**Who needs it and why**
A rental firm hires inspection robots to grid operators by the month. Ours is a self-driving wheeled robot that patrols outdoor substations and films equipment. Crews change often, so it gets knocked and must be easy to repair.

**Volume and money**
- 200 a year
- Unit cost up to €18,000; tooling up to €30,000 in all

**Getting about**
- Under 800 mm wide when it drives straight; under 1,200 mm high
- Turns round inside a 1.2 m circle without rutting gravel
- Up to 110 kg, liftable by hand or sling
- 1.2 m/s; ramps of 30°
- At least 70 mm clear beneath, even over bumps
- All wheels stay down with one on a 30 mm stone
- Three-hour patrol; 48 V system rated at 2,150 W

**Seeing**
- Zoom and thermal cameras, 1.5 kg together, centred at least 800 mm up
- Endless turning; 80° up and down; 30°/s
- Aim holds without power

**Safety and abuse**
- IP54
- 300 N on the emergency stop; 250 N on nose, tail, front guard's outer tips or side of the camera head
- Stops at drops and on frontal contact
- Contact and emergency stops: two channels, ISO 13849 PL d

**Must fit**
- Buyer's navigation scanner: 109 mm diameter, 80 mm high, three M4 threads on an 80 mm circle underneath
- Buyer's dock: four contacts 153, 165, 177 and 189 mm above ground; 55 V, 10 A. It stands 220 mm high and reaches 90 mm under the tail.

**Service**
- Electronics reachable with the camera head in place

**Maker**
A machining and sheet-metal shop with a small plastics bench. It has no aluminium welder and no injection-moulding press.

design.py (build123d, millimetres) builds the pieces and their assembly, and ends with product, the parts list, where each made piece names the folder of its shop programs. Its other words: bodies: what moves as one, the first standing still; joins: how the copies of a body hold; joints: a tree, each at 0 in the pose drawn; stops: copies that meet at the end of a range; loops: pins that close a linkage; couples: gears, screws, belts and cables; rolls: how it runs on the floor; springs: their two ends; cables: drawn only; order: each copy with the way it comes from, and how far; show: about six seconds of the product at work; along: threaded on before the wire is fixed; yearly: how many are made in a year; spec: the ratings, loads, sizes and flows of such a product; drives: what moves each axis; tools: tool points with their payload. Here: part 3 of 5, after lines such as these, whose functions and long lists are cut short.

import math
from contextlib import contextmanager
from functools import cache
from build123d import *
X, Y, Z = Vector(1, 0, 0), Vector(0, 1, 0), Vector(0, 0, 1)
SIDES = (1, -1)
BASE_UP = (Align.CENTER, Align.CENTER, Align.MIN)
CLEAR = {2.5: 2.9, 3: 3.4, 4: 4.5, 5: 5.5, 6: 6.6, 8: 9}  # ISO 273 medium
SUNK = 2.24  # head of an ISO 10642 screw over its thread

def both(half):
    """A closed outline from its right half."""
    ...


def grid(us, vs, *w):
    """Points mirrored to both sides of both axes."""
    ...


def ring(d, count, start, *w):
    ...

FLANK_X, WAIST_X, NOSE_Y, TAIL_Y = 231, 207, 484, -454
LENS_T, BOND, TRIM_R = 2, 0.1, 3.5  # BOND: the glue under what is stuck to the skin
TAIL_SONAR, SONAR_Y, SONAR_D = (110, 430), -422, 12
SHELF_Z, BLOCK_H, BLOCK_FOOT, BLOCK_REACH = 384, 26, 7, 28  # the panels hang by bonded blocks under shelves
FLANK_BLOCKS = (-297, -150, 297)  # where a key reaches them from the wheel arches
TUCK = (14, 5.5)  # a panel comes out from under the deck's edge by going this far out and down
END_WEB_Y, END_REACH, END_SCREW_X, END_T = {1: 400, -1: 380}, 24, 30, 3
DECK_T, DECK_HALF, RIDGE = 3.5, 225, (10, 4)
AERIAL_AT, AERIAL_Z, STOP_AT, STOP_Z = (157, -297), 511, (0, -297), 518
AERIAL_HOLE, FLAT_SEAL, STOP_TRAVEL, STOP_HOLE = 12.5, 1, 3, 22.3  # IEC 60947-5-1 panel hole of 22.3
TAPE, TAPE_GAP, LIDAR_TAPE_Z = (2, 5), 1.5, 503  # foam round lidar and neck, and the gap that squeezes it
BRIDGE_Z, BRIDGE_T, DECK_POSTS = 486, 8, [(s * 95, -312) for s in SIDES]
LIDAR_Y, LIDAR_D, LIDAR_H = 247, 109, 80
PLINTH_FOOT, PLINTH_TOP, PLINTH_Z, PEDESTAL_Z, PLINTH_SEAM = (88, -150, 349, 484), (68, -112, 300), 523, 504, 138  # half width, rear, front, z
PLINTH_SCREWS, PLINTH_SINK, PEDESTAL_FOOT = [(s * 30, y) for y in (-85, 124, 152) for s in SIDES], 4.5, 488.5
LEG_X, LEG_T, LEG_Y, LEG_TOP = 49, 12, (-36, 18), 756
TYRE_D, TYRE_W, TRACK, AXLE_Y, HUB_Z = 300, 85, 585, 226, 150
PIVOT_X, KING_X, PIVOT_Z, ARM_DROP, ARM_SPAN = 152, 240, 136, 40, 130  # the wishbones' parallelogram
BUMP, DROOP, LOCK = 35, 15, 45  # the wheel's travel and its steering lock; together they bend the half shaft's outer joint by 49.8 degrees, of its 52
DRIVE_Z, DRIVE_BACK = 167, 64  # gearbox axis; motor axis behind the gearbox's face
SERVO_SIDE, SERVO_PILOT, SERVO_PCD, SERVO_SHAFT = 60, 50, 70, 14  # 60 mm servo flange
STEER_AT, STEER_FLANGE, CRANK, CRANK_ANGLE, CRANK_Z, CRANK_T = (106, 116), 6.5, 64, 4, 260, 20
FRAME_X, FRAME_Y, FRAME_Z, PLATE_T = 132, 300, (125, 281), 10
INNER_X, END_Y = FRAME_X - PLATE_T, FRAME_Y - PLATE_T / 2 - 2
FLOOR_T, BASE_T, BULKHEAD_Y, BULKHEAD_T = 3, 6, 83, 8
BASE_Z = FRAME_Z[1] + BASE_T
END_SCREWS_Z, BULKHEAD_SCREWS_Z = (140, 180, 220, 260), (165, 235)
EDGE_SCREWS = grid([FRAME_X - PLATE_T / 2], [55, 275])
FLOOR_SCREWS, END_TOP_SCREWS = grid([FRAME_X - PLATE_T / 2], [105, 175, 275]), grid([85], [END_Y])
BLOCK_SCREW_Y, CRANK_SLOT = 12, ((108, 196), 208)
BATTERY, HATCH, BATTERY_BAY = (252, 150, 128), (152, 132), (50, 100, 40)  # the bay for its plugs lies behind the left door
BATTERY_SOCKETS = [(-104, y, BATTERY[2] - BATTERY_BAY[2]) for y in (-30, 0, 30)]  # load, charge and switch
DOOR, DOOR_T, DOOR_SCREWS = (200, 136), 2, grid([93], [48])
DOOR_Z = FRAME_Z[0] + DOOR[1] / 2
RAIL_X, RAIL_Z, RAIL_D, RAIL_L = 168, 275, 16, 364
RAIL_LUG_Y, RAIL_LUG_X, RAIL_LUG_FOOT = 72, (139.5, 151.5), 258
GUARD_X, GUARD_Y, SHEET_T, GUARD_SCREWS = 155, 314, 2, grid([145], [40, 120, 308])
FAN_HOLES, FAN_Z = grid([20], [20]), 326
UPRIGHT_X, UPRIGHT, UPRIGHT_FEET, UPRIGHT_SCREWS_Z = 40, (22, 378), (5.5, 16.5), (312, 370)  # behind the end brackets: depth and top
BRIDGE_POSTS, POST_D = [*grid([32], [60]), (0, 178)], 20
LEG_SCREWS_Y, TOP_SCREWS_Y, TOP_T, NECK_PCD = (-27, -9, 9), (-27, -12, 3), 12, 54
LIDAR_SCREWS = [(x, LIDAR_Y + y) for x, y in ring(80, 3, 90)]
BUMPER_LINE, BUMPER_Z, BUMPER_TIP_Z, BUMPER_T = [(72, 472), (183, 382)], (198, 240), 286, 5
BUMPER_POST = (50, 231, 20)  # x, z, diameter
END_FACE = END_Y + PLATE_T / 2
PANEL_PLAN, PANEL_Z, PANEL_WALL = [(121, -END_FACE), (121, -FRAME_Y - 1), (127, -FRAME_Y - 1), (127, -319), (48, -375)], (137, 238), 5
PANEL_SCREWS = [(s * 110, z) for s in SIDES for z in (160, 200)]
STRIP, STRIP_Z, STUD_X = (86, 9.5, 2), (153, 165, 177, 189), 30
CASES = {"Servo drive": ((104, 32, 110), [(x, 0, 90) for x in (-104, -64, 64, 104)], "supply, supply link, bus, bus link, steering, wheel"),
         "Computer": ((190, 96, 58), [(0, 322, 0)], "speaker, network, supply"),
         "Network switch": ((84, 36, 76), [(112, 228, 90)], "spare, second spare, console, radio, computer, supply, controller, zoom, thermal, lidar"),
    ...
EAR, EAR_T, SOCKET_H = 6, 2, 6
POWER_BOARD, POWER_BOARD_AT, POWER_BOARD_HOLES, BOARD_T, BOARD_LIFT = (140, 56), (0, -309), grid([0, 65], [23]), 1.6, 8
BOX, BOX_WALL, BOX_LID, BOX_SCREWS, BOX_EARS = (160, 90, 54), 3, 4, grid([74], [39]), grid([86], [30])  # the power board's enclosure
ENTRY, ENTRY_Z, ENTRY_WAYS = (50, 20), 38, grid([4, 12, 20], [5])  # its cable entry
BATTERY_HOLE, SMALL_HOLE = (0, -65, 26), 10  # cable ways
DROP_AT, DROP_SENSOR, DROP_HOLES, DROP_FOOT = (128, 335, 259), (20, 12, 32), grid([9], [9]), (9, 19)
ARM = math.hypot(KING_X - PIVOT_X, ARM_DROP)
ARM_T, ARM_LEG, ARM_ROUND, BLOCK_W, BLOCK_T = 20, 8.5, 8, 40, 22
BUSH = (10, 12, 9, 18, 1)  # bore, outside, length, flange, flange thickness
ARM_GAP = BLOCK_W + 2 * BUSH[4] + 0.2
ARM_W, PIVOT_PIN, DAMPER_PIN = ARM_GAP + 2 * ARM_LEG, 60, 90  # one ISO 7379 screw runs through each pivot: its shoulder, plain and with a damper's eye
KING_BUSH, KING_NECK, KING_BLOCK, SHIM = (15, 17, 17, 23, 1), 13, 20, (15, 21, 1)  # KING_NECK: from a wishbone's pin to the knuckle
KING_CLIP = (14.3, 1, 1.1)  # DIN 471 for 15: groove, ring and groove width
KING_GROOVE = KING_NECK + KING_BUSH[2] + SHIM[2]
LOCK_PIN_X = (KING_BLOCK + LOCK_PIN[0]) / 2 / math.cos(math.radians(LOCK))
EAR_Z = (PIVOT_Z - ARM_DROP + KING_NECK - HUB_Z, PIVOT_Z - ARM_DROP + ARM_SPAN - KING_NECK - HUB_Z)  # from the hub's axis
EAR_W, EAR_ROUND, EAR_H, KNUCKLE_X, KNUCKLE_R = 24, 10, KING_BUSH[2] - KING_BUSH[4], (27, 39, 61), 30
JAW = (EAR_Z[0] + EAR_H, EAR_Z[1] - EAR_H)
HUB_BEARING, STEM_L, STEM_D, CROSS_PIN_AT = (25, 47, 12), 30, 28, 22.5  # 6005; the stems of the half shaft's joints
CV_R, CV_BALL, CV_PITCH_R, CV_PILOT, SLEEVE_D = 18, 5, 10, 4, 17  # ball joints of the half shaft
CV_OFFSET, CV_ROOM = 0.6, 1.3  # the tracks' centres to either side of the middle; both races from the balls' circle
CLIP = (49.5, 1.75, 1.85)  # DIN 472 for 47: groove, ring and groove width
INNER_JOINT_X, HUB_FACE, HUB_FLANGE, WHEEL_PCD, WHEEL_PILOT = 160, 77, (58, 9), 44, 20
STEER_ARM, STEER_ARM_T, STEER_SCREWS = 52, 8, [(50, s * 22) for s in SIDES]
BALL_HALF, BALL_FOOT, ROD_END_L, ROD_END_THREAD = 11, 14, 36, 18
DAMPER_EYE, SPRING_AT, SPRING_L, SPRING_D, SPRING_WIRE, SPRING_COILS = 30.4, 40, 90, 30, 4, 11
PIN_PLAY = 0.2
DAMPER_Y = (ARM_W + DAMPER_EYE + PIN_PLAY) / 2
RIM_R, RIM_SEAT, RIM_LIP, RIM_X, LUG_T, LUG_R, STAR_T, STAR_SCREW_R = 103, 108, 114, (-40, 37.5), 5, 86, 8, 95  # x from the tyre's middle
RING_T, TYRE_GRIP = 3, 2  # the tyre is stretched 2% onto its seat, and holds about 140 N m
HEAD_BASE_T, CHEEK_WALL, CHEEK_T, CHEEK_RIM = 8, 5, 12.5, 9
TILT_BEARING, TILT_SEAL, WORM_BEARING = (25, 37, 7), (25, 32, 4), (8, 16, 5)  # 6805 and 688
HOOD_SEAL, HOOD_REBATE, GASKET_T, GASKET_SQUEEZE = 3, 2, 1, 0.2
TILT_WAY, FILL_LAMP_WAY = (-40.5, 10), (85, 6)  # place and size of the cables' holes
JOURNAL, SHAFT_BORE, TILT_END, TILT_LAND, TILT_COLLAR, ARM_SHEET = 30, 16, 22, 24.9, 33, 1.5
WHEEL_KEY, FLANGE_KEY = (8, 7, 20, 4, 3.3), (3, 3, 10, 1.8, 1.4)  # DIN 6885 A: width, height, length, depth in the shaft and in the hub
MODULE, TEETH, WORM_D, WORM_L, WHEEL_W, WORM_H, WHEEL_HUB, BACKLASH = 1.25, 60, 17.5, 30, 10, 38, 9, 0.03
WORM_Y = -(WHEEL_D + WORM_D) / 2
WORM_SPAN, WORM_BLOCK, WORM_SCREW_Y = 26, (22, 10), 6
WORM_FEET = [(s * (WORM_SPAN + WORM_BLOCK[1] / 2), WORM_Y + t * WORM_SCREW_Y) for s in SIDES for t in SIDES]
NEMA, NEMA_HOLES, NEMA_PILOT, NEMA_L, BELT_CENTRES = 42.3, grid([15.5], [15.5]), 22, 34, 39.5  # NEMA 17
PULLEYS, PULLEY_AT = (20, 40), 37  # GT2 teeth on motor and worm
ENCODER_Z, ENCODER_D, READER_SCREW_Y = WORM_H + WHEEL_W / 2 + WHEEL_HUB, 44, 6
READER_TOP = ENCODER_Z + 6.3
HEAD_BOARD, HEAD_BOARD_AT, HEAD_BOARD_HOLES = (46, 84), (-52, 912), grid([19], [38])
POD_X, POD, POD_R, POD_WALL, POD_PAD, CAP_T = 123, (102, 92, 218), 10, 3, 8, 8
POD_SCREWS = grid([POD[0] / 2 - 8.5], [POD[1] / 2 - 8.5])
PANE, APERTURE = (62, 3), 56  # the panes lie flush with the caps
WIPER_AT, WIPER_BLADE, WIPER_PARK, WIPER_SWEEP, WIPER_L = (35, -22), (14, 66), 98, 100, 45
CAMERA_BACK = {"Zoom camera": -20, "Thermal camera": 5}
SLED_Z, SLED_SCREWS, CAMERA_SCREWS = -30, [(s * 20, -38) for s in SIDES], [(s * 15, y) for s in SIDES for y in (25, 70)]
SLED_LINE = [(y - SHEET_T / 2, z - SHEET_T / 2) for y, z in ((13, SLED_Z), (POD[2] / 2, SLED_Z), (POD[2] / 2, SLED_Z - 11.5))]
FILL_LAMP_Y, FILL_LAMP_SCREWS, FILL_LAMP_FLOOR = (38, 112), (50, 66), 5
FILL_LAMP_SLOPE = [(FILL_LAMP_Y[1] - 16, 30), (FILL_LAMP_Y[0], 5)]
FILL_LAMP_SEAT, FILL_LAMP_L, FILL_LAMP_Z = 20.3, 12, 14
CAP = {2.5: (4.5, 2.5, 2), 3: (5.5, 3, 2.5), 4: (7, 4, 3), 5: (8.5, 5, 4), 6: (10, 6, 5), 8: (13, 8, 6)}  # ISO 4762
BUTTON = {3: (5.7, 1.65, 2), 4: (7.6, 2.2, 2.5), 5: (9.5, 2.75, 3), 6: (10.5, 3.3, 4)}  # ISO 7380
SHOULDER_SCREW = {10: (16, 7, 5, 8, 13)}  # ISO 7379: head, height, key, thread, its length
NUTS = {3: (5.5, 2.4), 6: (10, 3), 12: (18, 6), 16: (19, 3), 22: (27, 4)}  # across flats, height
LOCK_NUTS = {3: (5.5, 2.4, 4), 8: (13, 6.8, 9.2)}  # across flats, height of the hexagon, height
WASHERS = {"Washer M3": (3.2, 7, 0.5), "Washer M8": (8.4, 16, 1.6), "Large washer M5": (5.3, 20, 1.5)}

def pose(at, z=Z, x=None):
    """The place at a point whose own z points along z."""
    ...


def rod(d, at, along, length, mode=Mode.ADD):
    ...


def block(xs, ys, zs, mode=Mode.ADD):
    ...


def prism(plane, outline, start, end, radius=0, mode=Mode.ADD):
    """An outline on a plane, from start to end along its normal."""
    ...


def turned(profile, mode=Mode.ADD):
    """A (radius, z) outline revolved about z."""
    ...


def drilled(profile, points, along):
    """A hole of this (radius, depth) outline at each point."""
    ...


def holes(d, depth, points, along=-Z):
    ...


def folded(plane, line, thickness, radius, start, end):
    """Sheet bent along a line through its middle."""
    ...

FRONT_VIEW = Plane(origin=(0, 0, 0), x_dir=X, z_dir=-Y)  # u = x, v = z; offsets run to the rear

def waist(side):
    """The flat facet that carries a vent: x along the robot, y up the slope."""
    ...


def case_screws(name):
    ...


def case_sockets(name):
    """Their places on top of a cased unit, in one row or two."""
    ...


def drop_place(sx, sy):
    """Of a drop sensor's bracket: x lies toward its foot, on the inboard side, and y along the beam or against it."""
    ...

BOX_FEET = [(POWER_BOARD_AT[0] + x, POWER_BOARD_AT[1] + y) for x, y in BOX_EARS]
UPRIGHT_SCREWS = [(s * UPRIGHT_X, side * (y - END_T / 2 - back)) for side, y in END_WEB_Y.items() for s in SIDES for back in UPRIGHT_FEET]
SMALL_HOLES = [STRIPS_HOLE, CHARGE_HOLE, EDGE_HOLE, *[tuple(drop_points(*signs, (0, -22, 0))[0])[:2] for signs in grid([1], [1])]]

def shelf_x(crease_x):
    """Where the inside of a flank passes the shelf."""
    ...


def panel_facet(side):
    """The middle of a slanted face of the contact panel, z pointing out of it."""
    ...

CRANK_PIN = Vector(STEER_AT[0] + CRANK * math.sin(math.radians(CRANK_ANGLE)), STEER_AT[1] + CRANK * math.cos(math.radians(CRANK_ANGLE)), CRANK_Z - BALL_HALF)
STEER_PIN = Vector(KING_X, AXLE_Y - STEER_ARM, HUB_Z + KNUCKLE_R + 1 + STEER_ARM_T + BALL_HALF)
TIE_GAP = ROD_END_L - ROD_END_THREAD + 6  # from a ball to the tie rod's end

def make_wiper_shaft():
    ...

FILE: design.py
@cache
def make_wiper_arm():
    """Along +x, over the cap's face at z = 0."""
    with BuildPart() as part:
        rod(9, (0, 0, 2), Z, 6)
        block((0, WIPER_BLADE[1]), (-1.5, 1.5), (3, 4.5))
        add(Pos(0, 0, -CAP_T) * make_wiper_shaft(), mode=Mode.SUBTRACT)
    return part.part


@cache
def make_wiper_blade():
    with BuildPart() as part:
        prism(Plane.YZ, both([(0.4, -0.2), (1.5, 3)]), *WIPER_BLADE)
    return part.part


@cache
def make_zoom_window():
    with BuildPart() as part:
        rod(PANE[0], (0, 0, 0), Z, PANE[1])
    return part.part


make_thermal_window = make_zoom_window


@cache
def make_camera_sled():
    """In a pod's own axes: y along it, z up."""
    with BuildPart() as part:
        folded(Plane.YZ, SLED_LINE, SHEET_T, SHEET_T, -26, 26)
        holes(CLEAR[3], SHEET_T, [(*p, SLED_Z) for p in CAMERA_SCREWS])
        holes(CLEAR[3], SHEET_T, [(u, POD[2] / 2, v) for u, v in SLED_SCREWS], -Y)
    return part.part


def camera_sockets(name):
    for x in (-8, 8):
        block((x - 4.5, x + 4.5), (CAMERA_BACK[name], CAMERA_BACK[name] + 4), (-2.5, 2.5), Mode.SUBTRACT)


@cache
def make_zoom_camera():
    with BuildPart() as part:
        block((-25, 25), (CAMERA_BACK["Zoom camera"], 85), (SLED_Z, 28))
        rod(50, (0, 85, 0), Y, 20)
        holes(3, 6, [(*p, SLED_Z) for p in CAMERA_SCREWS], Z)
        camera_sockets("Zoom camera")
    return part.part


@cache
def make_thermal_camera():
    with BuildPart() as part:
        block((-23, 23), (CAMERA_BACK["Thermal camera"], 78), (SLED_Z, 23))
        camera_sockets("Thermal camera")
        rod(40, (0, 78, 0), Y, 27)
        holes(3, 6, [(*p, SLED_Z) for p in CAMERA_SCREWS], Z)
    return part.part

@cache
def make_fill_lamp_housing():
    """It is the lamp's heat sink, and passes the heat on to the pod."""
    rear, front = FILL_LAMP_Y
    with BuildPart() as part:
        prism(Plane.YZ, [(rear, 0), (front, 0), (front, 30), *FILL_LAMP_SLOPE], -19, 19)
        prism(FRONT_VIEW, both([(19, 0), (16, 20), (9, 30)]), -front, -rear, mode=Mode.INTERSECT)
        holes(FILL_LAMP_SEAT, FILL_LAMP_L, [(0, front, FILL_LAMP_Z)], -Y)
        holes(10, 30, [(0, front, 10)], -Y)
        holes(FILL_LAMP_WAY[1], 10, [(0, FILL_LAMP_WAY[0], 0)], Z)
        drilled([(CLEAR[3] / 2, 0), (CLEAR[3] / 2, FILL_LAMP_FLOOR), (3.2, FILL_LAMP_FLOOR), (3.2, 30)], [(0, y, 0) for y in FILL_LAMP_SCREWS], Z)
    return part.part


@cache
def make_fill_lamp():
    with BuildPart() as part:
        rod(20, (0, 0, 0), Z, FILL_LAMP_L)
    return part.part


def board(size, spots):
    prism(Plane.XY, both([(size[0] / 2, -size[1] / 2), (size[0] / 2, size[1] / 2)]), 0, BOARD_T)
    holes(3.2, BOARD_T, [(*p, BOARD_T) for p in spots])


@cache
def make_head_board():
    with BuildPart() as part:
        board(HEAD_BOARD, HEAD_BOARD_HOLES)
    return part.part


@cache
def make_power_board():
    with BuildPart() as part:
        board(POWER_BOARD, POWER_BOARD_HOLES)
    return part.part


# ---------------------------------------------------------------- bought parts

def hex_socket(key, top, depth):
    with BuildSketch(Plane.XY.offset(top)) as sketch:
        RegularPolygon(key / 2, 6, major_radius=False)
    extrude(sketch.sketch, amount=-depth, mode=Mode.SUBTRACT)


def shank(d, length):
    return [(0, -length), (0.39 * d, -length), (d / 2, 0.12 * d - length)]


@cache
def make_cap_screw(d, length):
    head, high, key = CAP[d]
    with BuildPart() as part:
        turned([*shank(d, length), (d / 2, 0), (head / 2, 0), (head / 2, 0.9 * high), (0.45 * head, high), (0, high)])
        hex_socket(key, high, 0.55 * high)
    return part.part


@cache
def make_button_screw(d, length):
    head, high, key = BUTTON[d]
    with BuildPart() as part:
        turned([*shank(d, length), (d / 2, 0), (head / 2, 0), (head / 2, 0.15 * high), (0.42 * head, 0.55 * high), (0.62 * key, high), (0, high)])
        hex_socket(key, high, 0.6 * high)
    return part.part


@cache
def make_countersunk_screw(d, length):
    with BuildPart() as part:
        turned([*shank(d, length), (d / 2, (1 - SUNK) * d / 2), (SUNK * d / 2, 0), (0, 0)])
        hex_socket(BUTTON[d][2], 0, 0.44 * d)
    return part.part


@cache
def make_set_screw(d, length):
    with BuildPart() as part:
        turned([*shank(d, length), (d / 2, 0), (0, 0)])
        hex_socket(d / 2, 0, 0.6 * d)
    return part.part


@cache
def make_shoulder_screw(d, length):
    head, high, key, thread, tip = SHOULDER_SCREW[d]
    with BuildPart() as part:
        turned([*shank(thread, length + tip), (thread / 2, -length), (d / 2 - 0.3, -length), (d / 2 - 0.015, 0.3 - length), (d / 2 - 0.015, 0), (head / 2, 0), (head / 2, high - 0.6), (head / 2 - 0.6, high), (0, high)])
        hex_socket(key, high, 0.6 * high)
    return part.part


@cache
def make_nut(d):
    flats, high = NUTS[d]
    with BuildPart() as part:
        with BuildSketch():
            RegularPolygon(flats / 2, 6, major_radius=False)
            Circle(d / 2, mode=Mode.SUBTRACT)
        extrude(amount=high)
    return part.part


@cache
def make_tube(bore, outside, length):
    with BuildPart() as part:
        turned([(bore / 2, 0), (outside / 2, 0), (outside / 2, length), (bore / 2, length)])
    return part.part


def make_inner_ring(bore, outside, width):
    return make_tube(bore, bore + 0.32 * (outside - bore), width)


def make_outer_ring(bore, outside, width):
    return make_tube(bore + 0.32 * (outside - bore) + 0.1, outside, width)


@cache
def make_seal(bore, outside, width):
    with BuildPart() as part:
        turned([(bore / 2 - 0.1, 0.5), (bore / 2 + 1, 0), (outside / 2, 0), (outside / 2, width), (outside / 2 - 1, width), (outside / 2 - 1, 1.2), (bore / 2 + 1, 1.2), (bore / 2 + 1, width - 1), (bore / 2 - 0.1, width - 2)])
    return part.part


@cache
def make_bush(bore, outside, length, flange, t):
    r, seat = bore / 2 + 0.02, outside / 2 + 0.02
    with BuildPart() as part:
        turned([(r + 0.3, -t), (flange / 2 - 0.3, -t), (flange / 2, 0.3 - t), (flange / 2, 0), (seat, 0), (seat, length - t - 0.8), (seat - 0.3, length - t), (r + 0.3, length - t), (r, length - t - 0.3), (r, 0.3 - t)])
    return part.part


@cache
def make_key(width, high, length, *_):
    with BuildPart() as part:
        with BuildSketch():
            SlotOverall(length, width)
        extrude(amount=high)
    return part.part


@cache
def make_dowel(d, length):
    with BuildPart() as part:
        turned([(0, 0), (d / 2 - 1, 0), (d / 2, 1), (d / 2, length - 1), (d / 2 - 1, length), (0, length)])
    return part.part


@cache
def make_kingpin_circlip():
    with BuildPart() as part:
        rod(KING_CLIP[0] + 3.6, (-0.4, 0, 0), Z, KING_CLIP[1])
        rod(KING_CLIP[0], (0, 0, 0), Z, KING_CLIP[1], Mode.SUBTRACT)
        block((0, 12), (-1, 1), (0, KING_CLIP[1]), Mode.SUBTRACT)
    return part.part


@cache
def make_ring_terminal():
    with BuildPart() as part:
        add(make_tube(3.2, 6.5, 0.8))
        block((2.5, 8), (-1.5, 1.5), (0, 0.8))
        rod(4.5, (7, 0, 2.3), X, 8)
    return part.part


@cache
def make_grommet(hole, length, bore):
    """Pushed into a hole down to its collar."""
    r, wall = hole / 2, (hole - bore) / 2
    with BuildPart() as part:
        turned([(r - wall, wall), (r + wall, wall), (r + wall, 0), (r + 0.1, 0), (r + 0.1, 0.5 - length), (r - 0.4, -length), (r - wall, -length)])
    return part.part


@cache
def make_circlip():
    with BuildPart() as part:
        rod(CLIP[0], (0, 0, 0), Z, CLIP[1])
        rod(CLIP[0] - 7, (0.8, 0, 0), Z, CLIP[1], Mode.SUBTRACT)
        block((0, 30), (-5, 5), (0, CLIP[1]), Mode.SUBTRACT)
    return part.part


@cache
def make_cross_pin():
    return make_tube(3, 5, STEM_D)


@cache
def make_clinch_nut():
    with BuildPart() as part:
        turned([(2, -0.9), (2.7, -0.9), (2.7, 0), (3.95, 0), (3.95, 2), (2, 2)])
    return part.part


@cache
def make_lock_nut(d):
    flats, hexagon, high = LOCK_NUTS[d]
    with BuildPart() as part:
        with BuildSketch():
            RegularPolygon(flats / 2, 6, major_radius=False)
        extrude(amount=hexagon)
        turned([(0, hexagon), (0.47 * flats, hexagon), (0.47 * flats, 0.88 * high), (0.4 * flats, high), (0, high)])
        holes(d, high, [(0, 0, high)])
    return part.part


@cache
def make_insert():
    with BuildPart() as part:
        turned([(2, -6), (2.5, -6), (2.5, 0), (2, 0)])
    return part.part


@cache
def make_stud():
    with BuildPart() as part:
        rod(3, (0, 0, 0), Z, 16)
    return part.part


@cache
def make_standoff(length):
    with BuildPart() as part:
        with BuildSketch():
            RegularPolygon(2.75, 6, major_radius=False)
        extrude(amount=length)
        holes(3, length, [(0, 0, length)])
    return part.part


@cache
def make_case(name):
    """A cased unit with a screw ear at each end, fins, and its sockets on top."""
    length, width, high = CASES[name][0]
    with BuildPart() as part:
        prism(Plane.XY, both([(length / 2, -width / 2), (length / 2, width / 2)]), 0, high, 2)
        block((-length / 2 - 2 * EAR, length / 2 + 2 * EAR), (-6, 6), (0, EAR_T))
        holes(CLEAR[4], EAR_T, [(s * (length / 2 + EAR), 0, EAR_T) for s in SIDES])
        if length > 60:
            for z in range(10, high - 8, 10):
                block((8 - length / 2, length / 2 - 8), (width / 2 - 3, width / 2), (z, z + 4), Mode.SUBTRACT)
        spots = case_sockets(name).values()
        for at in spots:
            rod(8 if len(spots) > 10 else 12, (*at, high), Z, SOCKET_H)
    return part.part


def box_rim(start, end):
    """The enclosure's wall, with a pillar in each corner."""
    with BuildSketch(Plane.XY.offset(start)) as rim:
        RectangleRounded(*BOX[:2], 5)
        with BuildSketch(mode=Mode.SUBTRACT):
            Rectangle(BOX[0] - 2 * BOX_WALL, BOX[1] - 2 * BOX_WALL)
            with Locations(grid([BOX[0] / 2], [BOX[1] / 2])):
                RectangleRounded(24, 24, 5, mode=Mode.SUBTRACT)
    extrude(rim.sketch, amount=end - start)


def box_plate(thickness):
    prism(Plane.XY, both([(BOX[0] / 2, -BOX[1] / 2), (BOX[0] / 2, BOX[1] / 2)]), 0, thickness, 5)


@cache
def make_board_box():
    with BuildPart() as part:
        box_plate(BOX_WALL)
        box_rim(BOX_WALL, BOX[2])
        for x, y in BOX_EARS:
            block((x - EAR, x + EAR), (y - EAR, y + EAR), (0, EAR_T))
        holes(CLEAR[4], EAR_T, [(*p, EAR_T) for p in BOX_EARS])
        for at in POWER_BOARD_HOLES:
            rod(7, (*at, 0), Z, BOARD_LIFT)
        holes(3, 6, [(*p, BOARD_LIFT) for p in POWER_BOARD_HOLES])
        holes(4, 10, [(*p, BOX[2]) for p in BOX_SCREWS])
        prism(FRONT_VIEW, both([(ENTRY[0] / 2, ENTRY_Z + s * ENTRY[1] / 2) for s in SIDES]), -BOX[1], 0, 3, Mode.SUBTRACT)
    return part.part


@cache
def make_box_gasket():
    with BuildPart() as part:
        box_rim(0, GASKET_T)
        holes(4.3, GASKET_T, [(*p, GASKET_T) for p in BOX_SCREWS])
    return part.part


@cache
def make_box_lid():
    with BuildPart() as part:
        box_plate(BOX_LID)
        holes(CLEAR[4], BOX_LID, [(*p, BOX_LID) for p in BOX_SCREWS])
    return part.part


@cache
def make_cable_entry():
    """Bored through for each way; its collar lies on the wall at z = 0."""
    with BuildPart() as part:
        for more, start, end in ((0.1, -BOX_WALL - 1, 0), (2, 0, 6)):
            prism(Plane.XY, both([(ENTRY[0] / 2 + more, s * (ENTRY[1] / 2 + more)) for s in SIDES]), start, end, 3 + more)
        holes(4, 12, [(*p, 6) for p in ENTRY_WAYS])
    return part.part


@cache
def make_drop_sensor():
    """It looks along +y."""
    deep, wide, high = DROP_SENSOR
    with BuildPart() as part:
        prism(Plane.YZ, both([(deep / 2, -high / 2), (deep / 2, high / 2)]), -wide / 2, wide / 2, 2)
        holes(3.2, wide, [(-wide / 2, 0, s * math.hypot(*DROP_HOLES[0])) for s in SIDES], X)
        holes(8, 0.5, [(0, deep / 2, s * 5) for s in SIDES], -Y)
    return part.part


@cache
def make_battery():
    length, width, high = BATTERY
    with BuildPart() as part:
        prism(Plane.YZ, both([(width / 2, 0), (width / 2, high)]), -length / 2, length / 2, 4)
        block((-length / 2, BATTERY_BAY[0] - length / 2), (-BATTERY_BAY[1] / 2, BATTERY_BAY[1] / 2), (high - BATTERY_BAY[2], high), Mode.SUBTRACT)
        holes(16, 4, BATTERY_SOCKETS)
    return part.part


def framed(depth):
    prism(Plane.XY, both([(25, -25), (25, 25)]), 0, depth, 4)
    holes(CLEAR[3], depth, [(*p, depth) for p in FAN_HOLES])


@cache
def make_fan():
    with BuildPart() as part:
        framed(10)
        holes(47, 10, [(0, 0, 10)])
        Cylinder(11, 10, align=BASE_UP)
        with PolarLocations(0, 3):
            Box(48, 2, 8, align=BASE_UP)
    return part.part


@cache
def make_speaker():
    with BuildPart() as part:
        framed(3)
        turned([(0, -18), (15, -18), (15, -8), (22, 0), (22, 1), (0, 1)])
        turned([(0, 3), (0, -2), (6, -4), (21, 3)], Mode.SUBTRACT)
    return part.part


@cache
def make_lidar():
    r = LIDAR_D / 2
    with BuildPart() as part:
        turned([(0, 0), (r, 0), (r, 22), (0, 22)])
        holes(4, 8, ring(80, 3, 90, 0), Z)
    return part.part


@cache
def make_lidar_window():
    with BuildPart() as part:
        rod(LIDAR_D - 2, (0, 0, 22), Z, LIDAR_H - 36)
    return part.part


@cache
def make_lidar_cap():
    r = LIDAR_D / 2
    with BuildPart() as part:
        turned([(0, LIDAR_H - 14), (r, LIDAR_H - 14), (r, LIDAR_H - 3), (r - 3, LIDAR_H - 1), (0, LIDAR_H)])
    return part.part


@cache
def make_aerial_base():
    with BuildPart() as part:
        turned([(0, -13), (6, -13), (6, 0.8 * FLAT_SEAL), (13, 0.8 * FLAT_SEAL), (13, 12), (10, 17), (6, 19), (0, 19)])
    return part.part


@cache
def make_flat_seal(bore, outside):
    with BuildPart() as part:
        turned([(bore / 2, 0.8 * FLAT_SEAL), (outside / 2, 0.8 * FLAT_SEAL), (outside / 2, -0.2 * FLAT_SEAL), (bore / 2, -0.2 * FLAT_SEAL)])
    return part.part


@cache
def make_aerial_stub():
    with BuildPart() as part:
        turned([(0, 19), (5.5, 19), (5, 30), (3, 33), (2.5, 46), (0, 46)])
    return part.part


@cache
def make_aerial_whip():
    with BuildPart() as part:
        turned([(0, 46), (0.8, 46), (0.8, 68), (3, 70), (3, 84), (0.8, 86), (0.8, 158), (1.6, 159), (1.6, 165), (0, 165)])
    return part.part


@cache
def make_stop_button():
    with BuildPart() as part:
        turned([(0, -46), (11, -46), (11, 0.8 * FLAT_SEAL), (24, 0.8 * FLAT_SEAL), (24, 1.8), (14, 1.8), (14, 11 - STOP_TRAVEL), (9.05, 11 - STOP_TRAVEL), (9.05, 2 - STOP_TRAVEL), (0, 2 - STOP_TRAVEL)])
    return part.part


@cache
def make_stop_mushroom():
    with BuildPart() as part:
        turned([(0, 2), (9, 2), (9, 11), (15, 11), (15.5, 21), (14, 23), (0, 24)])
    return part.part


@cache
def make_charge_socket():
    with BuildPart() as part:
        prism(Plane.XY, both([(19, -16), (19, 16)]), 0, 5, 4)
        rod(22, (0, 0, 0), -Z, 20)
    return part.part


@cache
def make_socket_cap():
    with BuildPart() as part:
        turned([(0, 5), (9, 5), (9, 8), (7, 10), (0, 10)])
    return part.part


@cache
def make_power_button():
    with BuildPart() as part:
        turned([(0, -22), (8, -22), (8, 0), (11, 0), (11, 3), (8, 6), (0, 7)])
    return part.part


@cache
def make_sonar():
    with BuildPart() as part:
        rod(SONAR_D - 0.1, (0, 0, 0), -Z, 22)
    return part.part


@cache
def make_service_plug():
    with BuildPart() as part:
        prism(Plane.XZ, both([(8, 0), (8, -14), (14, -24), (14, -56)]), -8, 8, 3)
    return part.part


# ---------------------------------------------------------------- where each piece goes, in the order of assembly
# Screws in metal go in with medium threadlocker, which also seals those of the head; pod flanges and cheeks are set in flange sealant.
# Kingpins and worms are greased.

PLACES, BODIES, JOINS, JOINTS, LOOPS, STOPS, SPRINGS, COUPLES, DRIVES, WHEELS = {}, {"frame": []}, [], [], [], [], [], [], [], []
FRAMES, STEPS = [Location()], [[]]


@contextmanager
def frame(place):
    FRAMES.append(FRAMES[-1] * place)
    yield
    FRAMES.pop()


def point(p):
    return [round(v, 4) for v in (FRAMES[-1] * Location(p)).position]


def way(v):
    return [round(b - a, 4) for a, b in zip(point((0, 0, 0)), point(Vector(v).normalized()))]


def copy(name, place=Location(), body="frame"):
    PLACES.setdefault(name, []).append(FRAMES[-1] * (place if isinstance(place, Location) else Location(place)))
    BODIES.setdefault(body, []).append(f"{name}-{len(PLACES[name])}")
    return BODIES[body][-1]


def step(copies, source=None, travel=40, **words):
    """source: the side that they come from, or a list of moves."""
    if isinstance(source, list):
        words["path"] = [[move.length * v for v in way(move)] for move in source]
    elif source:
        words.update({"from": way(source), "travel": travel})
    STEPS[-1].append({"put": list(copies), **words})


def fit(name, place=Location(), source=None, travel=40, body="frame", join=None):
    """One copy, brought in from source; join: (other copy, kind)."""
    new = copy(name, place, body)
    step([new], source, travel)
    if join:
        JOINS.append([new, *join])
    return new


def screws(name, points, along, body="frame", sunk=0):
    """Screws driven along a direction, their heads bearing at the points."""
    step([copy(name, pose(p, -along), body) for p in points], -along, float(name.rpartition("x")[2]) + 2 + sunk + SHOULDER_SCREW[BUSH[0]][4] * name.startswith("Shoulder"))


@contextmanager
def group(name, source=None, travel=60):
    """What is built on the bench first, and then brought in as one."""
    STEPS.append([])
    yield
    steps = STEPS.pop()
    STEPS[-1].append({"group": name, "steps": steps})
    step(["@" + name], source, travel)


def joint(name, on, moves, at, axis, kind="hinge", **words):
    JOINTS.append({"name": name, "type": kind, "on": on, "moves": moves, "at": point(at), "axis": way(axis), **words})


def loop(bodies, at, axis, **words):
    LOOPS.append({"between": bodies, "at": point(at), "axis": way(axis), **words})


def bearing(size, place, source, turning, fixed):
    rings = [copy(f"Bearing {size} inner ring", place, turning), copy(f"Bearing {size} outer ring", place, fixed)]
    step(rings, source, 40)
    return rings


def seated_bearing(size, place, source, seat, turning, fixed):
    inner, outer = bearing(size, place, source, turning, fixed)
    JOINS.append([outer, seat, "press"])
    return inner


def lock_nuts(d, points, along, body="frame"):
    step([copy(f"Lock nut M{d}" if d > 3 else "Lock nut", pose(p, along), body) for p in points], along, 2 * d + 2)


def foam_tape(name, at, on):
    step([copy(name, at)], in_place="wound")
    JOINS.append([BODIES["frame"][-1], on, "glue"])


def sided(side):
    return frame(Rot(0, 0, 90 - 90 * side))


CORNERS = {f"{end} {hand}": (sx, sy) for end, sy in (("front", 1), ("rear", -1)) for hand, sx in (("right", 1), ("left", -1))}
PARTS, HANDS = {c: {} for c in CORNERS}, ((1, "Right"), (-1, "Left"))


@contextmanager
def corner(c):
    """x outward, y from the axle; gives the way along y that leads away from the robot's middle."""
    sx, sy = CORNERS[c]
    with frame(Pos(0, sy * AXLE_Y, 0) * Rot(0, 0, 90 - 90 * sx)):
        yield sx * sy


def build_side(side):
    with group(f"side {side}", side * X if side < 0 else None, 120):
        with sided(side):
            fit("Side plate", (FRAME_X, 0, 0))
            for y in (-AXLE_Y, AXLE_Y):
                for z in (PIVOT_Z, PIVOT_Z + ARM_SPAN):
                    fit("Pivot block", pose((PIVOT_X, y, z), Y, X), X)
                    screws("Countersunk screw M6x18", [(INNER_X, y + s * BLOCK_SCREW_Y, z) for s in SIDES], X)
        for c in (c for c in CORNERS if CORNERS[c][0] == side):
            with corner(c):
                PARTS[c]["drive"] = [copy("Drive gearmotor", pose((INNER_X, 0, DRIVE_Z), X, Y)), copy("Drive output", pose((INNER_X, 0, DRIVE_Z), X, -Z), f"{c} drive")]
                step(PARTS[c]["drive"], -X)
                screws("Cap screw M5x18", [(FRAME_X, u, DRIVE_Z + v) for u, v in ring(SERVO_PCD, 4, 45)], -X)


def cross_screws(side):
    screws("Countersunk screw M4x20", [(side * FRAME_X, s * y, z) for s in SIDES for y, zs in ((END_Y, END_SCREWS_Z), (BULKHEAD_Y, BULKHEAD_SCREWS_Z)) for z in zs], -side * X)


STUD_STACK = [("Washer M3", SIDES, 0), ("Nut M3", SIDES, 0.5), ("Ring terminal", [-1], 2.9), ("Nut M3", [-1], 3.7)]  # the lug is clamped between two nuts, not against plastic


def build_contact_panel():
    face = PANEL_PLAN[-1][1] - STRIP[2]
    with group("contact panel", -Y):
        panel = fit("Contact panel")
        for x, z in PANEL_SCREWS:
            fit("Insert", pose((x, -END_FACE, z), Y), Y, 10, join=(panel, "press"))  # melted in
        for z in STRIP_Z:
            with group(f"strip {z}", -Y, 20):
                strip = fit("Charging strip", pose((0, face, z), Y, X))
                for s in SIDES:
                    fit("Stud", pose((s * STUD_X, face, z), Y), -Y, 15, join=(strip, "press"))
            for name, sides, lift in STUD_STACK:
                step([copy(name, pose((s * STUD_X, face + STRIP[2] + PANEL_WALL + 1 + lift, z), Y, X)) for s in sides], Y, 10)
        for side, names, nut in ((-1, ("Charge socket", "Socket cap"), "Panel nut M22"), (1, ("Power button",), "Panel nut M16")):
            with frame(Location(panel_facet(side))):
                step([copy(name, (0, 0, -2)) for name in names], Z)
                fit(nut, pose((0, 0, -PANEL_WALL), -Z), -Z, 20)


def build_steering(c):
    with corner(c) as e:
        axis, pin, arm = (Vector(p[0], e * (p[1] - AXLE_Y), z) for p, z in ((STEER_AT, BASE_Z), (tuple(CRANK_PIN), CRANK_PIN.Z), (tuple(STEER_PIN), STEER_PIN.Z)))
        out, along = Vector(pin.X - axis.X, pin.Y - axis.Y).normalized(), (arm - pin).normalized()
        across = Z.cross(along).normalized()
        motor = [copy("Steering gearmotor", pose(axis, -Z, X)), copy("Steering output", pose(axis, -Z, out), f"{c} crank")]
        step(motor, Z)
        screws("Cap screw M5x12", [axis + Vector(u, v, STEER_FLANGE) for u, v in ring(SERVO_PCD, 4, 45)], -Z)
        fit("Crank", pose((axis.X, axis.Y, CRANK_Z), Z, out), -Z, 20, f"{c} crank")
        screws("Set screw M5x6", [Vector(axis.X, axis.Y, CRANK_Z + CRANK_T / 2) - out * (SERVO_SHAFT / 2 + 5.99)], out, f"{c} crank")
        fit("Large washer M5", pose((axis.X, axis.Y, CRANK_Z), -Z), -Z, 10, f"{c} crank")
        screws("Cap screw M5x12", [(axis.X, axis.Y, CRANK_Z - WASHERS["Large washer M5"][2])], Z, f"{c} crank")
        with group(f"{c} tie rod", -Z, 20):
            fit("Tie rod", pose(pin + along * TIE_GAP, along), body=f"{c} tie rod")
            for at, toward, carrier in ((pin, along, f"{c} crank"), (arm, -along, f"{c} knuckle")):
                with group(f"{c} rod end on {carrier}", -toward, 20):
                    step([copy("Rod end", pose(at, along.cross(across), toward), f"{c} tie rod"), copy("Rod end ball", at, carrier)])
                    fit("Thin nut M6", pose(at + toward * TIE_GAP, -toward), toward, 20, f"{c} tie rod")
        screws("Cap screw M6x35", [pin - Z * BALL_HALF], Z, f"{c} crank")
        joint(f"{c} crank", "frame", f"{c} crank", axis, Z)
        joint(f"{c} tie rod", f"{c} crank", f"{c} tie rod", pin, along, "ball")
        loop([f"{c} tie rod", f"{c} knuckle"], arm, Z, type="ball")
        # 27 N m at the crank give 22 at the kingpin straight ahead, 32 at the lock for turning on the spot and 14 at the other; one figure stands for all
        DRIVES.append({"joint": f"{c} steer", "by": motor, "rated": 20, "peak": 35, "speed": 90, "brake": True})


def build_drop_sensor(sx, sy):
    beam, side, z = -sx * sy, DROP_SENSOR[1] / 2, DROP_AT[2]
    spots = [(y, z + v) for y, v in DROP_HOLES if y * v * beam > 0]
    with frame(drop_place(sx, sy)):
        with group(f"drop sensor {sx} {sy}", -Z, 20):
            fit("Drop sensor bracket")
            fit("Drop sensor", pose((0, 0, z), Y * beam + Z, X * beam), -X)
            screws("Cap screw M3x20", [(-side, *p) for p in spots], X)
            lock_nuts(3, [(side + SHEET_T, *p) for p in spots], X)
        screws("Cap screw M4x8", [(DROP_FOOT[1], s * DROP_FOOT[0], FRAME_Z[1] - SHEET_T) for s in SIDES], Z)


def build_frame():
    build_side(1)
    with group("front plate", Y):
        fit("Front plate", (0, END_Y, 0))
        for s in SIDES:
            fit("Bumper post", pose((s * BUMPER_POST[0], END_FACE, BUMPER_POST[1]), Y), Y)
            screws("Cap screw M6x20", [(s * BUMPER_POST[0], END_FACE - PLATE_T, BUMPER_POST[1])], Y)
    with group("rear plate", -Y):
        fit("Rear plate", (0, -END_Y, 0))
        build_contact_panel()
        screws("Cap screw M4x16", [(x, PLATE_T - END_FACE, z) for x, z in PANEL_SCREWS], -Y)
    step([copy("Bulkhead", (0, s * BULKHEAD_Y, 0)) for s in SIDES], -X)
    cross_screws(1)
    build_side(-1)
    cross_screws(-1)
    fit("Floor plate", (0, 0, FRAME_Z[0] - FLOOR_T), -Z)
    screws("Button screw M5x10", [(*p, FRAME_Z[0] - FLOOR_T) for p in FLOOR_SCREWS], Z)
    with group("base plate", Z, 220):
        plate = fit("Base plate", (0, 0, BASE_Z))
        for name, at in [("Battery grommet", BATTERY_HOLE[:2]), *[("Small grommet", at) for at in SMALL_HOLES]]:
            fit(name, (*at, BASE_Z), Z, 15, join=(plate, "press"))
        step([copy("Bridge post", (*p, BASE_Z)) for p in BRIDGE_POSTS + DECK_POSTS], Z)
        screws("Cap screw M8x20", [(*p, FRAME_Z[1]) for p in BRIDGE_POSTS + DECK_POSTS], Z)
        for side in SIDES:
            with sided(side):
                step([copy("Upright", (s * UPRIGHT_X, END_WEB_Y[side] - END_T / 2, 0)) for s in SIDES], Z)
        screws("Cap screw M5x16", [(*p, FRAME_Z[1]) for p in UPRIGHT_SCREWS], Z)
        for c in CORNERS:
            build_steering(c)
            build_drop_sensor(*CORNERS[c])
    screws("Countersunk screw M5x16", [(*p, BASE_Z) for p in EDGE_SCREWS + END_TOP_SCREWS], -Z)
    fit("Battery", (0, 0, FRAME_Z[0]), -X, 280)
    for side in SIDES:
        with sided(side):
            with group(f"door {side}", X, 15):
                door = fit("Battery door", pose((FRAME_X, 0, DOOR_Z), X, Y))
                fit("Battery pad", pose((FRAME_X, 0, DOOR_Z), -X, Y), -X, join=(door, "glue"))
            screws("Button screw M4x10", [(FRAME_X + DOOR_T, y, DOOR_Z + z) for y, z in DOOR_SCREWS], -X)


def build_rail(side):
    with sided(side):
        with group(f"rail {side}", X, 60):
            fit("Rail", pose((RAIL_X, 0, RAIL_Z), Y))
            for s in SIDES:
                fit("Rail lug", (0, s * RAIL_LUG_Y, 0), s * Y, RAIL_L / 2)
            screws("Set screw M4x8", [(RAIL_X, s * RAIL_LUG_Y, RAIL_Z - RAIL_D / 2 - 8) for s in SIDES], Z)
        screws("Countersunk screw M5x16", [(x, s * RAIL_LUG_Y, BASE_Z) for x in RAIL_LUG_X for s in SIDES], -Z)


def cv_joint(name, at, stem, away, housing, shaft, half):
    """Its ball runs in a track of the housing and one of the shaft, which keeps it in the plane that halves the bend."""
    ball = at + Y * CV_PITCH_R
    for body, on, toward in ((f"{name} ball", housing, stem), (f"{name} cage", shaft, away)):
        joint(body, on, body, at + toward * CV_OFFSET, toward.cross(Y))
    loop([f"{name} cage", f"{name} ball"], ball, Y, type="ball")
    parts = (("CV joint housing", stem, housing), (half, away, shaft), ("CV joint boot", away, shaft), ("CV joint cage", away - stem, f"{name} cage"))
    return [*[copy(piece, pose(at, toward, Y.cross(toward)), body) for piece, toward, body in parts], copy("CV joint ball", ball, f"{name} ball")]


def pivot_pin(at, e, length, body):
    screws(f"Shoulder screw {BUSH[0]}x{length}", [at - Y * e * (ARM_W / 2 + PIN_PLAY)], e * Y, body)


def pivot_nut(at, e, length, body):
    """Tight on the pin's shoulder, so that the pivot stays free."""
    end = at + Y * e * (length - ARM_W / 2 - PIN_PLAY)
    fit("Washer M8", pose(end, e * Y), e * Y, 16, body)
    lock_nuts(8, [end + Y * e * WASHERS["Washer M8"][2]], e * Y, body)


def build_knuckle(c, e):
    """About the hub's middle; gives the dowel and the block that stop the steering."""
    knuckle, wheel = f"{c} knuckle", f"{c} wheel"
    seat = fit("Knuckle", body=knuckle)
    dowel = fit("Lock dowel", (LOCK_PIN_X, 0, JAW[1]), Z, 20, knuckle, (seat, "press"))
    for name, ear, jaw, toward in (("lower", EAR_Z[0], JAW[0], Z), ("upper", EAR_Z[1], JAW[1], -Z)):
        fit("Kingpin bush", pose(Z * jaw, -toward), toward, 18, knuckle, (seat, "press"))
        with frame(pose(Z * ear - toward * KING_NECK, toward, X)):
            pin = fit("Kingpin block", Location(), -Z, 25, f"{c} {name} block")
            fit("Kingpin shim", (0, 0, KING_GROOVE - SHIM[2]), Z, 8, f"{c} {name} block")
            fit("Kingpin circlip", (0, 0, KING_GROOVE), Z, 8, f"{c} {name} block", (pin, "snap"))
    rings = [seated_bearing(6005, pose((STEM_L + k * HUB_BEARING[2], 0, 0), X), X, seat, wheel, knuckle) for k in (0, 1)]
    fit("Circlip", pose((STEM_L + 2 * HUB_BEARING[2], 0, 0), X), X, 12, knuckle, (seat, "snap"))
    axle = fit("Hub", pose((0, 0, 0), X, -Z), X, 50, wheel)
    JOINS.extend([r, axle, "press"] for r in rings)
    fit("Steering arm", pose((0, 0, KNUCKLE_R + 1 + STEER_ARM_T / 2), e * Z, X), Z, 40, knuckle)
    screws("Cap screw M6x18", [(*p, KNUCKLE_R + 1 + STEER_ARM_T) for p in STEER_SCREWS], -Z, knuckle)
    return [dowel, pin]

def build_corner(c):
    with corner(c) as e:
        inner, outer, hub = Vector(PIVOT_X, 0, PIVOT_Z), Vector(KING_X, 0, PIVOT_Z - ARM_DROP), Vector(KING_X, 0, HUB_Z)
        rise, centre = Z * ARM_SPAN, Vector(INNER_JOINT_X, 0, DRIVE_Z)
        shaft, knuckle, wheel = (hub - centre).normalized(), f"{c} knuckle", f"{c} wheel"
        foot, head = outer + Y * e * DAMPER_Y, inner + rise + Y * e * DAMPER_Y
        up = (head - foot).normalized()
        slope = lambda lift: math.degrees(math.asin(ARM_DROP / ARM) - math.asin((ARM_DROP - lift) / ARM))
        joint(f"{c} suspension", "frame", f"{c} lower arm", inner, -Y, range=[slope(-DROOP), slope(BUMP)])
        joint(f"{c} lower swivel", f"{c} lower arm", f"{c} lower block", outer, Y)
        joint(f"{c} steer", f"{c} lower block", knuckle, hub, Z, range=[-LOCK, LOCK])
        joint(f"{c} upper kingpin", knuckle, f"{c} upper block", outer + rise, Z)
        joint(f"{c} upper pivot", "frame", f"{c} upper arm", inner + rise, -Y)
        for s in SIDES:
            loop([f"{c} upper arm", f"{c} upper block"], outer + rise + Y * s * (ARM_GAP + ARM_LEG) / 2, Y)
        joint(f"{c} damper eye", f"{c} lower block", f"{c} damper", foot, Y)
        joint(f"{c} damper", f"{c} damper", f"{c} damper rod", foot + up * SPRING_L, up, "slide")
        loop(["frame", f"{c} damper rod"], head, Y)
        joint(wheel, knuckle, wheel, hub, -X * CORNERS[c][0])
        joint(f"{c} spline", wheel, f"{c} spline", hub, shaft, "ball")
        joint(f"{c} plunge", f"{c} spline", f"{c} sleeve", (hub + centre) / 2, shaft, "slide")
        joint(f"{c} drive", "frame", f"{c} drive", (INNER_X, 0, DRIVE_Z), -X * CORNERS[c][0])
        loop([f"{c} sleeve", f"{c} drive"], centre, shaft, type="ball")
        DRIVES.append({"joint": wheel, "by": PARTS[c]["drive"], "rated": 34, "peak": 45, "speed": 600, "brake": True})  # the gearbox sets the peak

        near = cv_joint(f"{c} inner", centre, -X, shaft, f"{c} drive", f"{c} sleeve", "Half shaft sleeve")
        far = cv_joint(f"{c} outer", hub, X, -shaft, wheel, f"{c} spline", "Half shaft spline")
        step(near + far, X, 20)
        fit("Cross pin", pose(centre + Vector(-CROSS_PIN_AT, -STEM_D / 2), Y), e * Y, 32, f"{c} drive", (near[0], "press"))
        for name, lift, length in (("lower", 0 * Z, PIVOT_PIN), ("upper", rise, DAMPER_PIN)):
            with group(f"{c} {name} wishbone", X, 30), frame(pose(inner + lift, (outer - inner).cross(Y), outer - inner)):
                arm = fit("Wishbone", body=f"{c} {name} arm")
                for x, s in ((x, s) for x in (0, ARM) for s in SIDES):
                    fit("Bush", pose((x, s * ARM_GAP / 2, 0), s * Y), -s * Y, 12, f"{c} {name} arm", (arm, "press"))
            pivot_pin(inner + lift, e, length, "frame")
        pivot_nut(inner, e, PIVOT_PIN, "frame")
        with group(knuckle, X, 50), frame(Location(hub)):
            stop = build_knuckle(c, e)
        pivot_pin(outer, e, DAMPER_PIN, f"{c} lower block")
        pivot_pin(outer + rise, e, PIVOT_PIN, f"{c} upper block")
        pivot_nut(outer + rise, e, PIVOT_PIN, f"{c} upper block")
        fit("Cross pin", pose(hub + Vector(CROSS_PIN_AT, -STEM_D / 2), Y), e * Y, 32, wheel, (far[0], "press"))
        screws("Button screw M6x30", [(KING_X, -e * STEER_ARM, STEER_PIN.Z + BALL_HALF)], -Z, knuckle)
        place = pose(foot, up, Y.cross(up))
        damper = [copy("Damper body", place, f"{c} damper"), copy("Damper rod", place, f"{c} damper rod"), copy("Spring", place * Pos(0, 0, SPRING_AT), f"{c} damper")]
        step(damper, e * Y, 50)
        pivot_nut(inner + rise, e, DAMPER_PIN, "frame")
        pivot_nut(outer, e, DAMPER_PIN, f"{c} lower block")
        STOPS.extend({"joint": f"{c} suspension", "at": slope(lift), "between": damper[:2]} for lift in (-DROOP, BUMP))
        STOPS.extend({"joint": f"{c} steer", "at": s * LOCK, "between": stop} for s in SIDES)
        SPRINGS.append({"copy": damper[2], "from": [f"{c} damper", point(foot + up * SPRING_AT)], "to": [f"{c} damper rod", point(foot + up * (SPRING_AT + SPRING_L))]})


def build_wheel(c):
    wheel, star_x = f"{c} wheel", KING_X + HUB_FACE - TRACK / 2
    with corner(c), frame(pose((TRACK / 2, 0, HUB_Z), X, -Z)):
        with group(wheel, Z, 100):
            rim = fit("Rim", body=wheel)
            fit("Wheel star", (0, 0, star_x), -Z, 80, wheel)
            WHEELS.append([wheel, fit("Tyre", Location(), Z, 90, wheel, (rim, "press"))])
            fit("Bead ring", (0, 0, RIM_X[1]), Z, 20, wheel)
            screws("Button screw M5x16", ring(2 * STAR_SCREW_R, 6, 0, RIM_X[1] + RING_T), -Z, wheel)
        screws("Cap screw M6x16", ring(WHEEL_PCD, 6, 0, star_x + STAR_T), -Z, wheel)


def build_electrics():
    for name, (_, places, _) in CASES.items():
        step([copy(name, Location((x, y, BASE_Z), (0, 0, turn))) for x, y, turn in places], Z, 200)
        screws("Cap screw M4x8", [(*p, BASE_Z + EAR_T) for p in case_screws(name)], -Z)
    lid = BOX[2] + GASKET_T - GASKET_SQUEEZE
    with group("power board", Z, 200), frame(Location((*POWER_BOARD_AT, BASE_Z))):
        box = fit("Board box")
        fit("Power board", (0, 0, BOARD_LIFT), Z, 60)
        screws("Cap screw M3x6", [(*p, BOARD_LIFT + BOARD_T) for p in POWER_BOARD_HOLES], -Z)
        fit("Cable entry", pose((0, BOX[1] / 2, ENTRY_Z), Y, X), Y, 10, join=(box, "press"))
        fit("Box gasket", (0, 0, BOX[2] - GASKET_SQUEEZE / 2), Z, 5)
        fit("Box lid", (0, 0, lid), Z, 10)
        screws("Cap screw M4x12", [(*p, lid + BOX_LID) for p in BOX_SCREWS], -Z)
    screws("Cap screw M4x8", [(*p, BASE_Z + EAR_T) for p in BOX_FEET], -Z)


def build_top():
    for side in SIDES:
        with sided(side), frame(Pos(0, END_WEB_Y[side], 0)):
            with group(f"bracket {side}", Y):
                bracket = fit("End bracket")
                for s in SIDES:
                    fit("Clinch nut", (s * END_SCREW_X, END_REACH, SHELF_Z + END_T), Z, 10, join=(bracket, "press"))
                name, deep, screw = ("Speaker", 3, "Cap screw M3x12") if side > 0 else ("Fan", 10, "Cap screw M3x20")
                fit(name, pose((0, END_T / 2, FAN_Z), Y, X), Y)
                screws(screw, [(x, END_T / 2 + deep, FAN_Z + z) for x, z in FAN_HOLES], -Y)
                lock_nuts(3, [(x, -END_T / 2, FAN_Z + z) for x, z in FAN_HOLES], -Y)
            screws("Cap screw M4x12", [(s * UPRIGHT_X, END_T / 2, z) for s in SIDES for z in UPRIGHT_SCREWS_Z], -Y)
    with group("bridge", Z, 100):
        fit("Bridge", (0, 0, BRIDGE_Z))
        step([copy("Mast leg", (s * LEG_X, sum(LEG_Y) / 2, 0)) for s in SIDES], Z)
        screws("Cap screw M6x20", [(s * LEG_X, y, BRIDGE_Z - BRIDGE_T) for s in SIDES for y in LEG_SCREWS_Y], Z)
        step([copy(name, (0, LIDAR_Y, BRIDGE_Z)) for name in ("Lidar", "Lidar window", "Lidar cap")], Z)
        screws("Cap screw M4x14", [(*p, BRIDGE_Z - BRIDGE_T) for p in LIDAR_SCREWS], Z)
    screws("Cap screw M8x20", [(*p, BRIDGE_Z) for p in BRIDGE_POSTS], -Z)
    step([copy("Front bearer"), copy("Rear bearer"), copy("Stop bearer")], Z)
    screws("Cap screw M8x20", [(*p, BRIDGE_Z) for p in DECK_POSTS], -Z, sunk=25)
    with group("deck", Z, 340):
        fit("Deck")
        for s in SIDES:
            at = Vector(s * AERIAL_AT[0], AERIAL_AT[1], AERIAL_Z)
            step([copy(name, at) for name in ("Aerial seal", "Aerial base", "Aerial stub", "Aerial whip")[:3 + (s > 0)]], Z, 20)
            fit("Thin nut M12", pose(at - Z * DECK_T, -Z), -Z, 15)
        button = [copy("Stop button", (*STOP_AT, STOP_Z)), copy("Stop mushroom", (*STOP_AT, STOP_Z), "stop mushroom")]
        step([copy("Stop seal", (*STOP_AT, STOP_Z)), *button], Z, 50)
        joint("stop button", "frame", "stop mushroom", (*STOP_AT, STOP_Z), Z, "slide", range=[-STOP_TRAVEL, 0], holds_by=button)
        fit("Panel nut M22", pose((*STOP_AT, STOP_Z - DECK_T), -Z), -Z, 50)
    fit("Mast plinth", Location(), Z, 280)
    foam_tape("Lidar tape", (0, LIDAR_Y, LIDAR_TAPE_Z), "Lidar-1")
    fit("Lidar pedestal", Location(), Z, 100)
    screws("Cap screw M4x40", [(*p, PLINTH_Z - PLINTH_SINK) for p in PLINTH_SCREWS], -Z)


def build_panels():
    """Tucked up under the deck's edge and screwed from below, so that each comes off alone (the nose after the bumper). So do the guards behind the flanks, which lays the electrics open."""
    way_out = lambda outward: [outward * TUCK[0] - Z * TUCK[1], outward * 100]
    for side, hand in HANDS:
        with sided(side):
            with group(f"guard {side}", [4 * Z, 80 * X]):
                guard, feet = fit(f"{hand} splash guard"), [p for p in GUARD_SCREWS if p[0] > 0]
                for at in [*[(*p, BASE_Z + SHEET_T) for p in feet], *[(shelf_x(FLANK_X) - BLOCK_REACH, side * y, SHELF_Z + SHEET_T) for y in FLANK_BLOCKS]]:
                    fit("Clinch nut", at, Z, 10, join=(guard, "press"))
            screws("Cap screw M4x12", [(*p, FRAME_Z[1]) for p in feet], Z)
        spots = [Vector(side * (shelf_x(FLANK_X) - BLOCK_REACH), y, SHELF_Z) for y in FLANK_BLOCKS]
        with group(f"{hand} flank", way_out(side * X)):
            panel = fit(f"{hand} flank")
            fit("Vent", waist(side).location * Pos(0, 0, BOND if side > 0 else -BOND - LENS_T), side * X, 20, join=(panel, "glue"))
            for at in spots:
                fit("Flank block", pose(at + X * side * BLOCK_REACH, Z, side * X), -side * X, 30, join=(panel, "glue"))
        screws("Black button screw M4x12", [at - Z * BLOCK_FOOT for at in spots], Z, sunk=75)
    for side, name, outside, inside in ((1, "Nose", ("Right lens", "Left lens", "Badge"), ("Right lamp", "Left lamp", "Grille", "Nose block")), (-1, "Tail", ("Tail lens",), ("Tail lamp", "Tail block"))):
        spots = [Vector(s * END_SCREW_X, side * (END_WEB_Y[side] + END_REACH), SHELF_Z) for s in SIDES]
        with group(name, way_out(side * Y)):
            panel = fit(name)
            for piece in outside + inside:
                fit(piece, Location(), side * (Y if piece in outside else -Y), 60, join=(panel, "glue"))
            for s in SIDES * (side < 0):
                fit("Sonar", pose((s * TAIL_SONAR[0], SONAR_Y, TAIL_SONAR[1]), -Y), -Y, 30, join=(panel, "glue"))
        step([copy("Black button screw M4x12", pose(at - Z * BLOCK_FOOT, -Z)) for at in spots], [-60 * Z, -side * 8 * Y, -130 * Z])
    with group("bumper", Y):
        fit("Safety edge", Location(), join=(fit("Bumper"), "glue"), source=Y)
    screws("Button screw M6x16", [(s * BUMPER_POST[0], BUMPER_LINE[0][1] + BUMPER_T / 2, BUMPER_POST[1]) for s in SIDES], -Y)


def build_worm_drive(axis, turning, turn, foot_depth, foot_screw):
    """Worm, belt, stepper and encoder reader of one axis; z along the axis, from the plate that carries them. turn: how far round the wheel's key stands."""
    worm, motor = f"{axis} worm", f"{axis} motor"
    at, high = Vector(0, WORM_Y, WORM_H), Vector(0, WORM_Y, WORM_H + BELT_CENTRES)
    with group(f"{axis} drive", [-8 * Y, 110 * Z]):
        seat = fit("Motor block", pose((-WORM_SPAN, WORM_Y, 0), X, Y), body="head")
        rings = [seated_bearing(688, pose(at - X * WORM_SPAN, -X), X, seat, worm, "head")]
        stepper = [copy("Stepper", pose(high - X * WORM_SPAN, -X, -Y), "head"), copy("Stepper shaft", pose(high - X * WORM_SPAN, -X, Z), motor)]
        step(stepper, X, 30)
        screws("Cap screw M3x14", [high + Vector(-WORM_SPAN - WORM_BLOCK[1], u, v) for u, v in NEMA_HOLES], X, "head")
        shaft = fit("Worm", pose(at, X, Y.rotate(Axis.X, -TEETH * turn)), X, 40, worm)
        with group(f"{axis} tail bearing", X, 15):
            seat = fit("Tail bearing block", pose((WORM_SPAN, WORM_Y, 0), -X, -Y), body="head")
            rings.append(seated_bearing(688, pose(at + X * WORM_SPAN, X), -X, seat, worm, "head"))
        JOINS.extend([r, shaft, "press"] for r in rings)
        pulleys = [fit("Motor pulley", pose(high - X * PULLEY_AT, -X, Z), -X, 20, motor), fit("Worm pulley", pose(at - X * PULLEY_AT, -X, -Y), -X, 20, worm)]
        screws("Set screw M3x6", [high + Vector(-PULLEY_AT - 11.2, 0, 8)], -Z, motor)
        screws("Set screw M3x4", [at + Vector(-PULLEY_AT - 11.2, -8, 0)], Y, worm)
        belt = copy("Belt", pose(at - X * PULLEY_AT, -X, Z), "head")
        step([belt], in_place="wound")  # an endless belt, slipped on with its pulleys
    screws(foot_screw, [(*p, -foot_depth) for p in WORM_FEET], Z, "head")
    fit("Encoder reader", (0, 0, ENCODER_Z), Z, 60, "head")
    if axis == "pan":
        fit("Slip ring arm", (0, 0, READER_TOP), Z, 60, "head")
    screw, top = ("Cap screw M2.5x10", READER_TOP + ARM_SHEET) if axis == "pan" else ("Cap screw M2.5x8", READER_TOP)
    screws(screw, [(WORM_SPAN + WORM_BLOCK[1] / 2, WORM_Y + s * READER_SCREW_Y, top) for s in SIDES], -Z, "head")
    joint(worm, "head", worm, at, X)
    joint(motor, "head", motor, high, X)
    COUPLES.append({"follows": worm, "drive": axis, "ratio": TEETH, "between": [shaft, turning]})
    COUPLES.append({"follows": motor, "drive": worm, "between": pulleys, "belt": belt})
    DRIVES.append({"joint": axis, "by": stepper, "rated": 6, "peak": 9, "speed": 35, "brake": True})  # it has no brake: the worm locks itself


def build_wheel_on(shaft, turn, body):
    """The key carries the torque; the set screws take up its play."""
    with frame(Rot(0, 0, turn)):
        fit("Wheel key", pose((JOURNAL / 2 - WHEEL_KEY[3], 0, WORM_H), X, Z), X, 10, body, (shaft, "press"))
        wheel = fit("Worm wheel", (0, 0, WORM_H), Z, 110, body)
        for toward in (-X, Y):
            screws("Set screw M4x8", [toward * (JOURNAL / 2 + 7.99) + Z * (ENCODER_Z - 4)], -toward, body)
    fit("Encoder ring", (0, 0, ENCODER_Z), Z, 80, body, (shaft, "glue"))
    return wheel


def build_cheek(name):
    seat = fit(name, body="head")
    fit("Hood seal", Location(), -X, 10, "head", (seat, "glue"))
    fit("Tilt seal", pose((TILT_BEARING[2] + TILT_SEAL[2] - CHEEK_T, 0, 0), -X), -X, 20, "head", (seat, "press"))
    return seat


def build_wiper():
    """About the zoom pod's middle."""
    at = Vector(WIPER_AT[0], POD[2] / 2, WIPER_AT[1])
    place = pose(at, Y, X.rotate(Axis.Y, -WIPER_PARK))
    motor = [copy("Wiper motor", place, "pods"), copy("Wiper shaft", place, "wiper")]
    step(motor, -Y, 20)
    arm = [copy(name, place * Pos(0, 0, CAP_T), "wiper") for name in ("Wiper arm", "Wiper blade")]
    step(arm, Y, 15)
    JOINS.append([arm[0], motor[1], "press"])
    joint("wiper", "pods", "wiper", at, -Y, range=[0, WIPER_SWEEP])
    DRIVES.append({"joint": "wiper", "by": motor, "rated": 0.15, "peak": 0.3, "speed": 120})


def cap_screws(way):
    screws("Black cap screw M4x12", [(u, way * (POD[2] / 2 + CAP_T - 4.2), v) for u, v in POD_SCREWS], -way * Y, "pods")
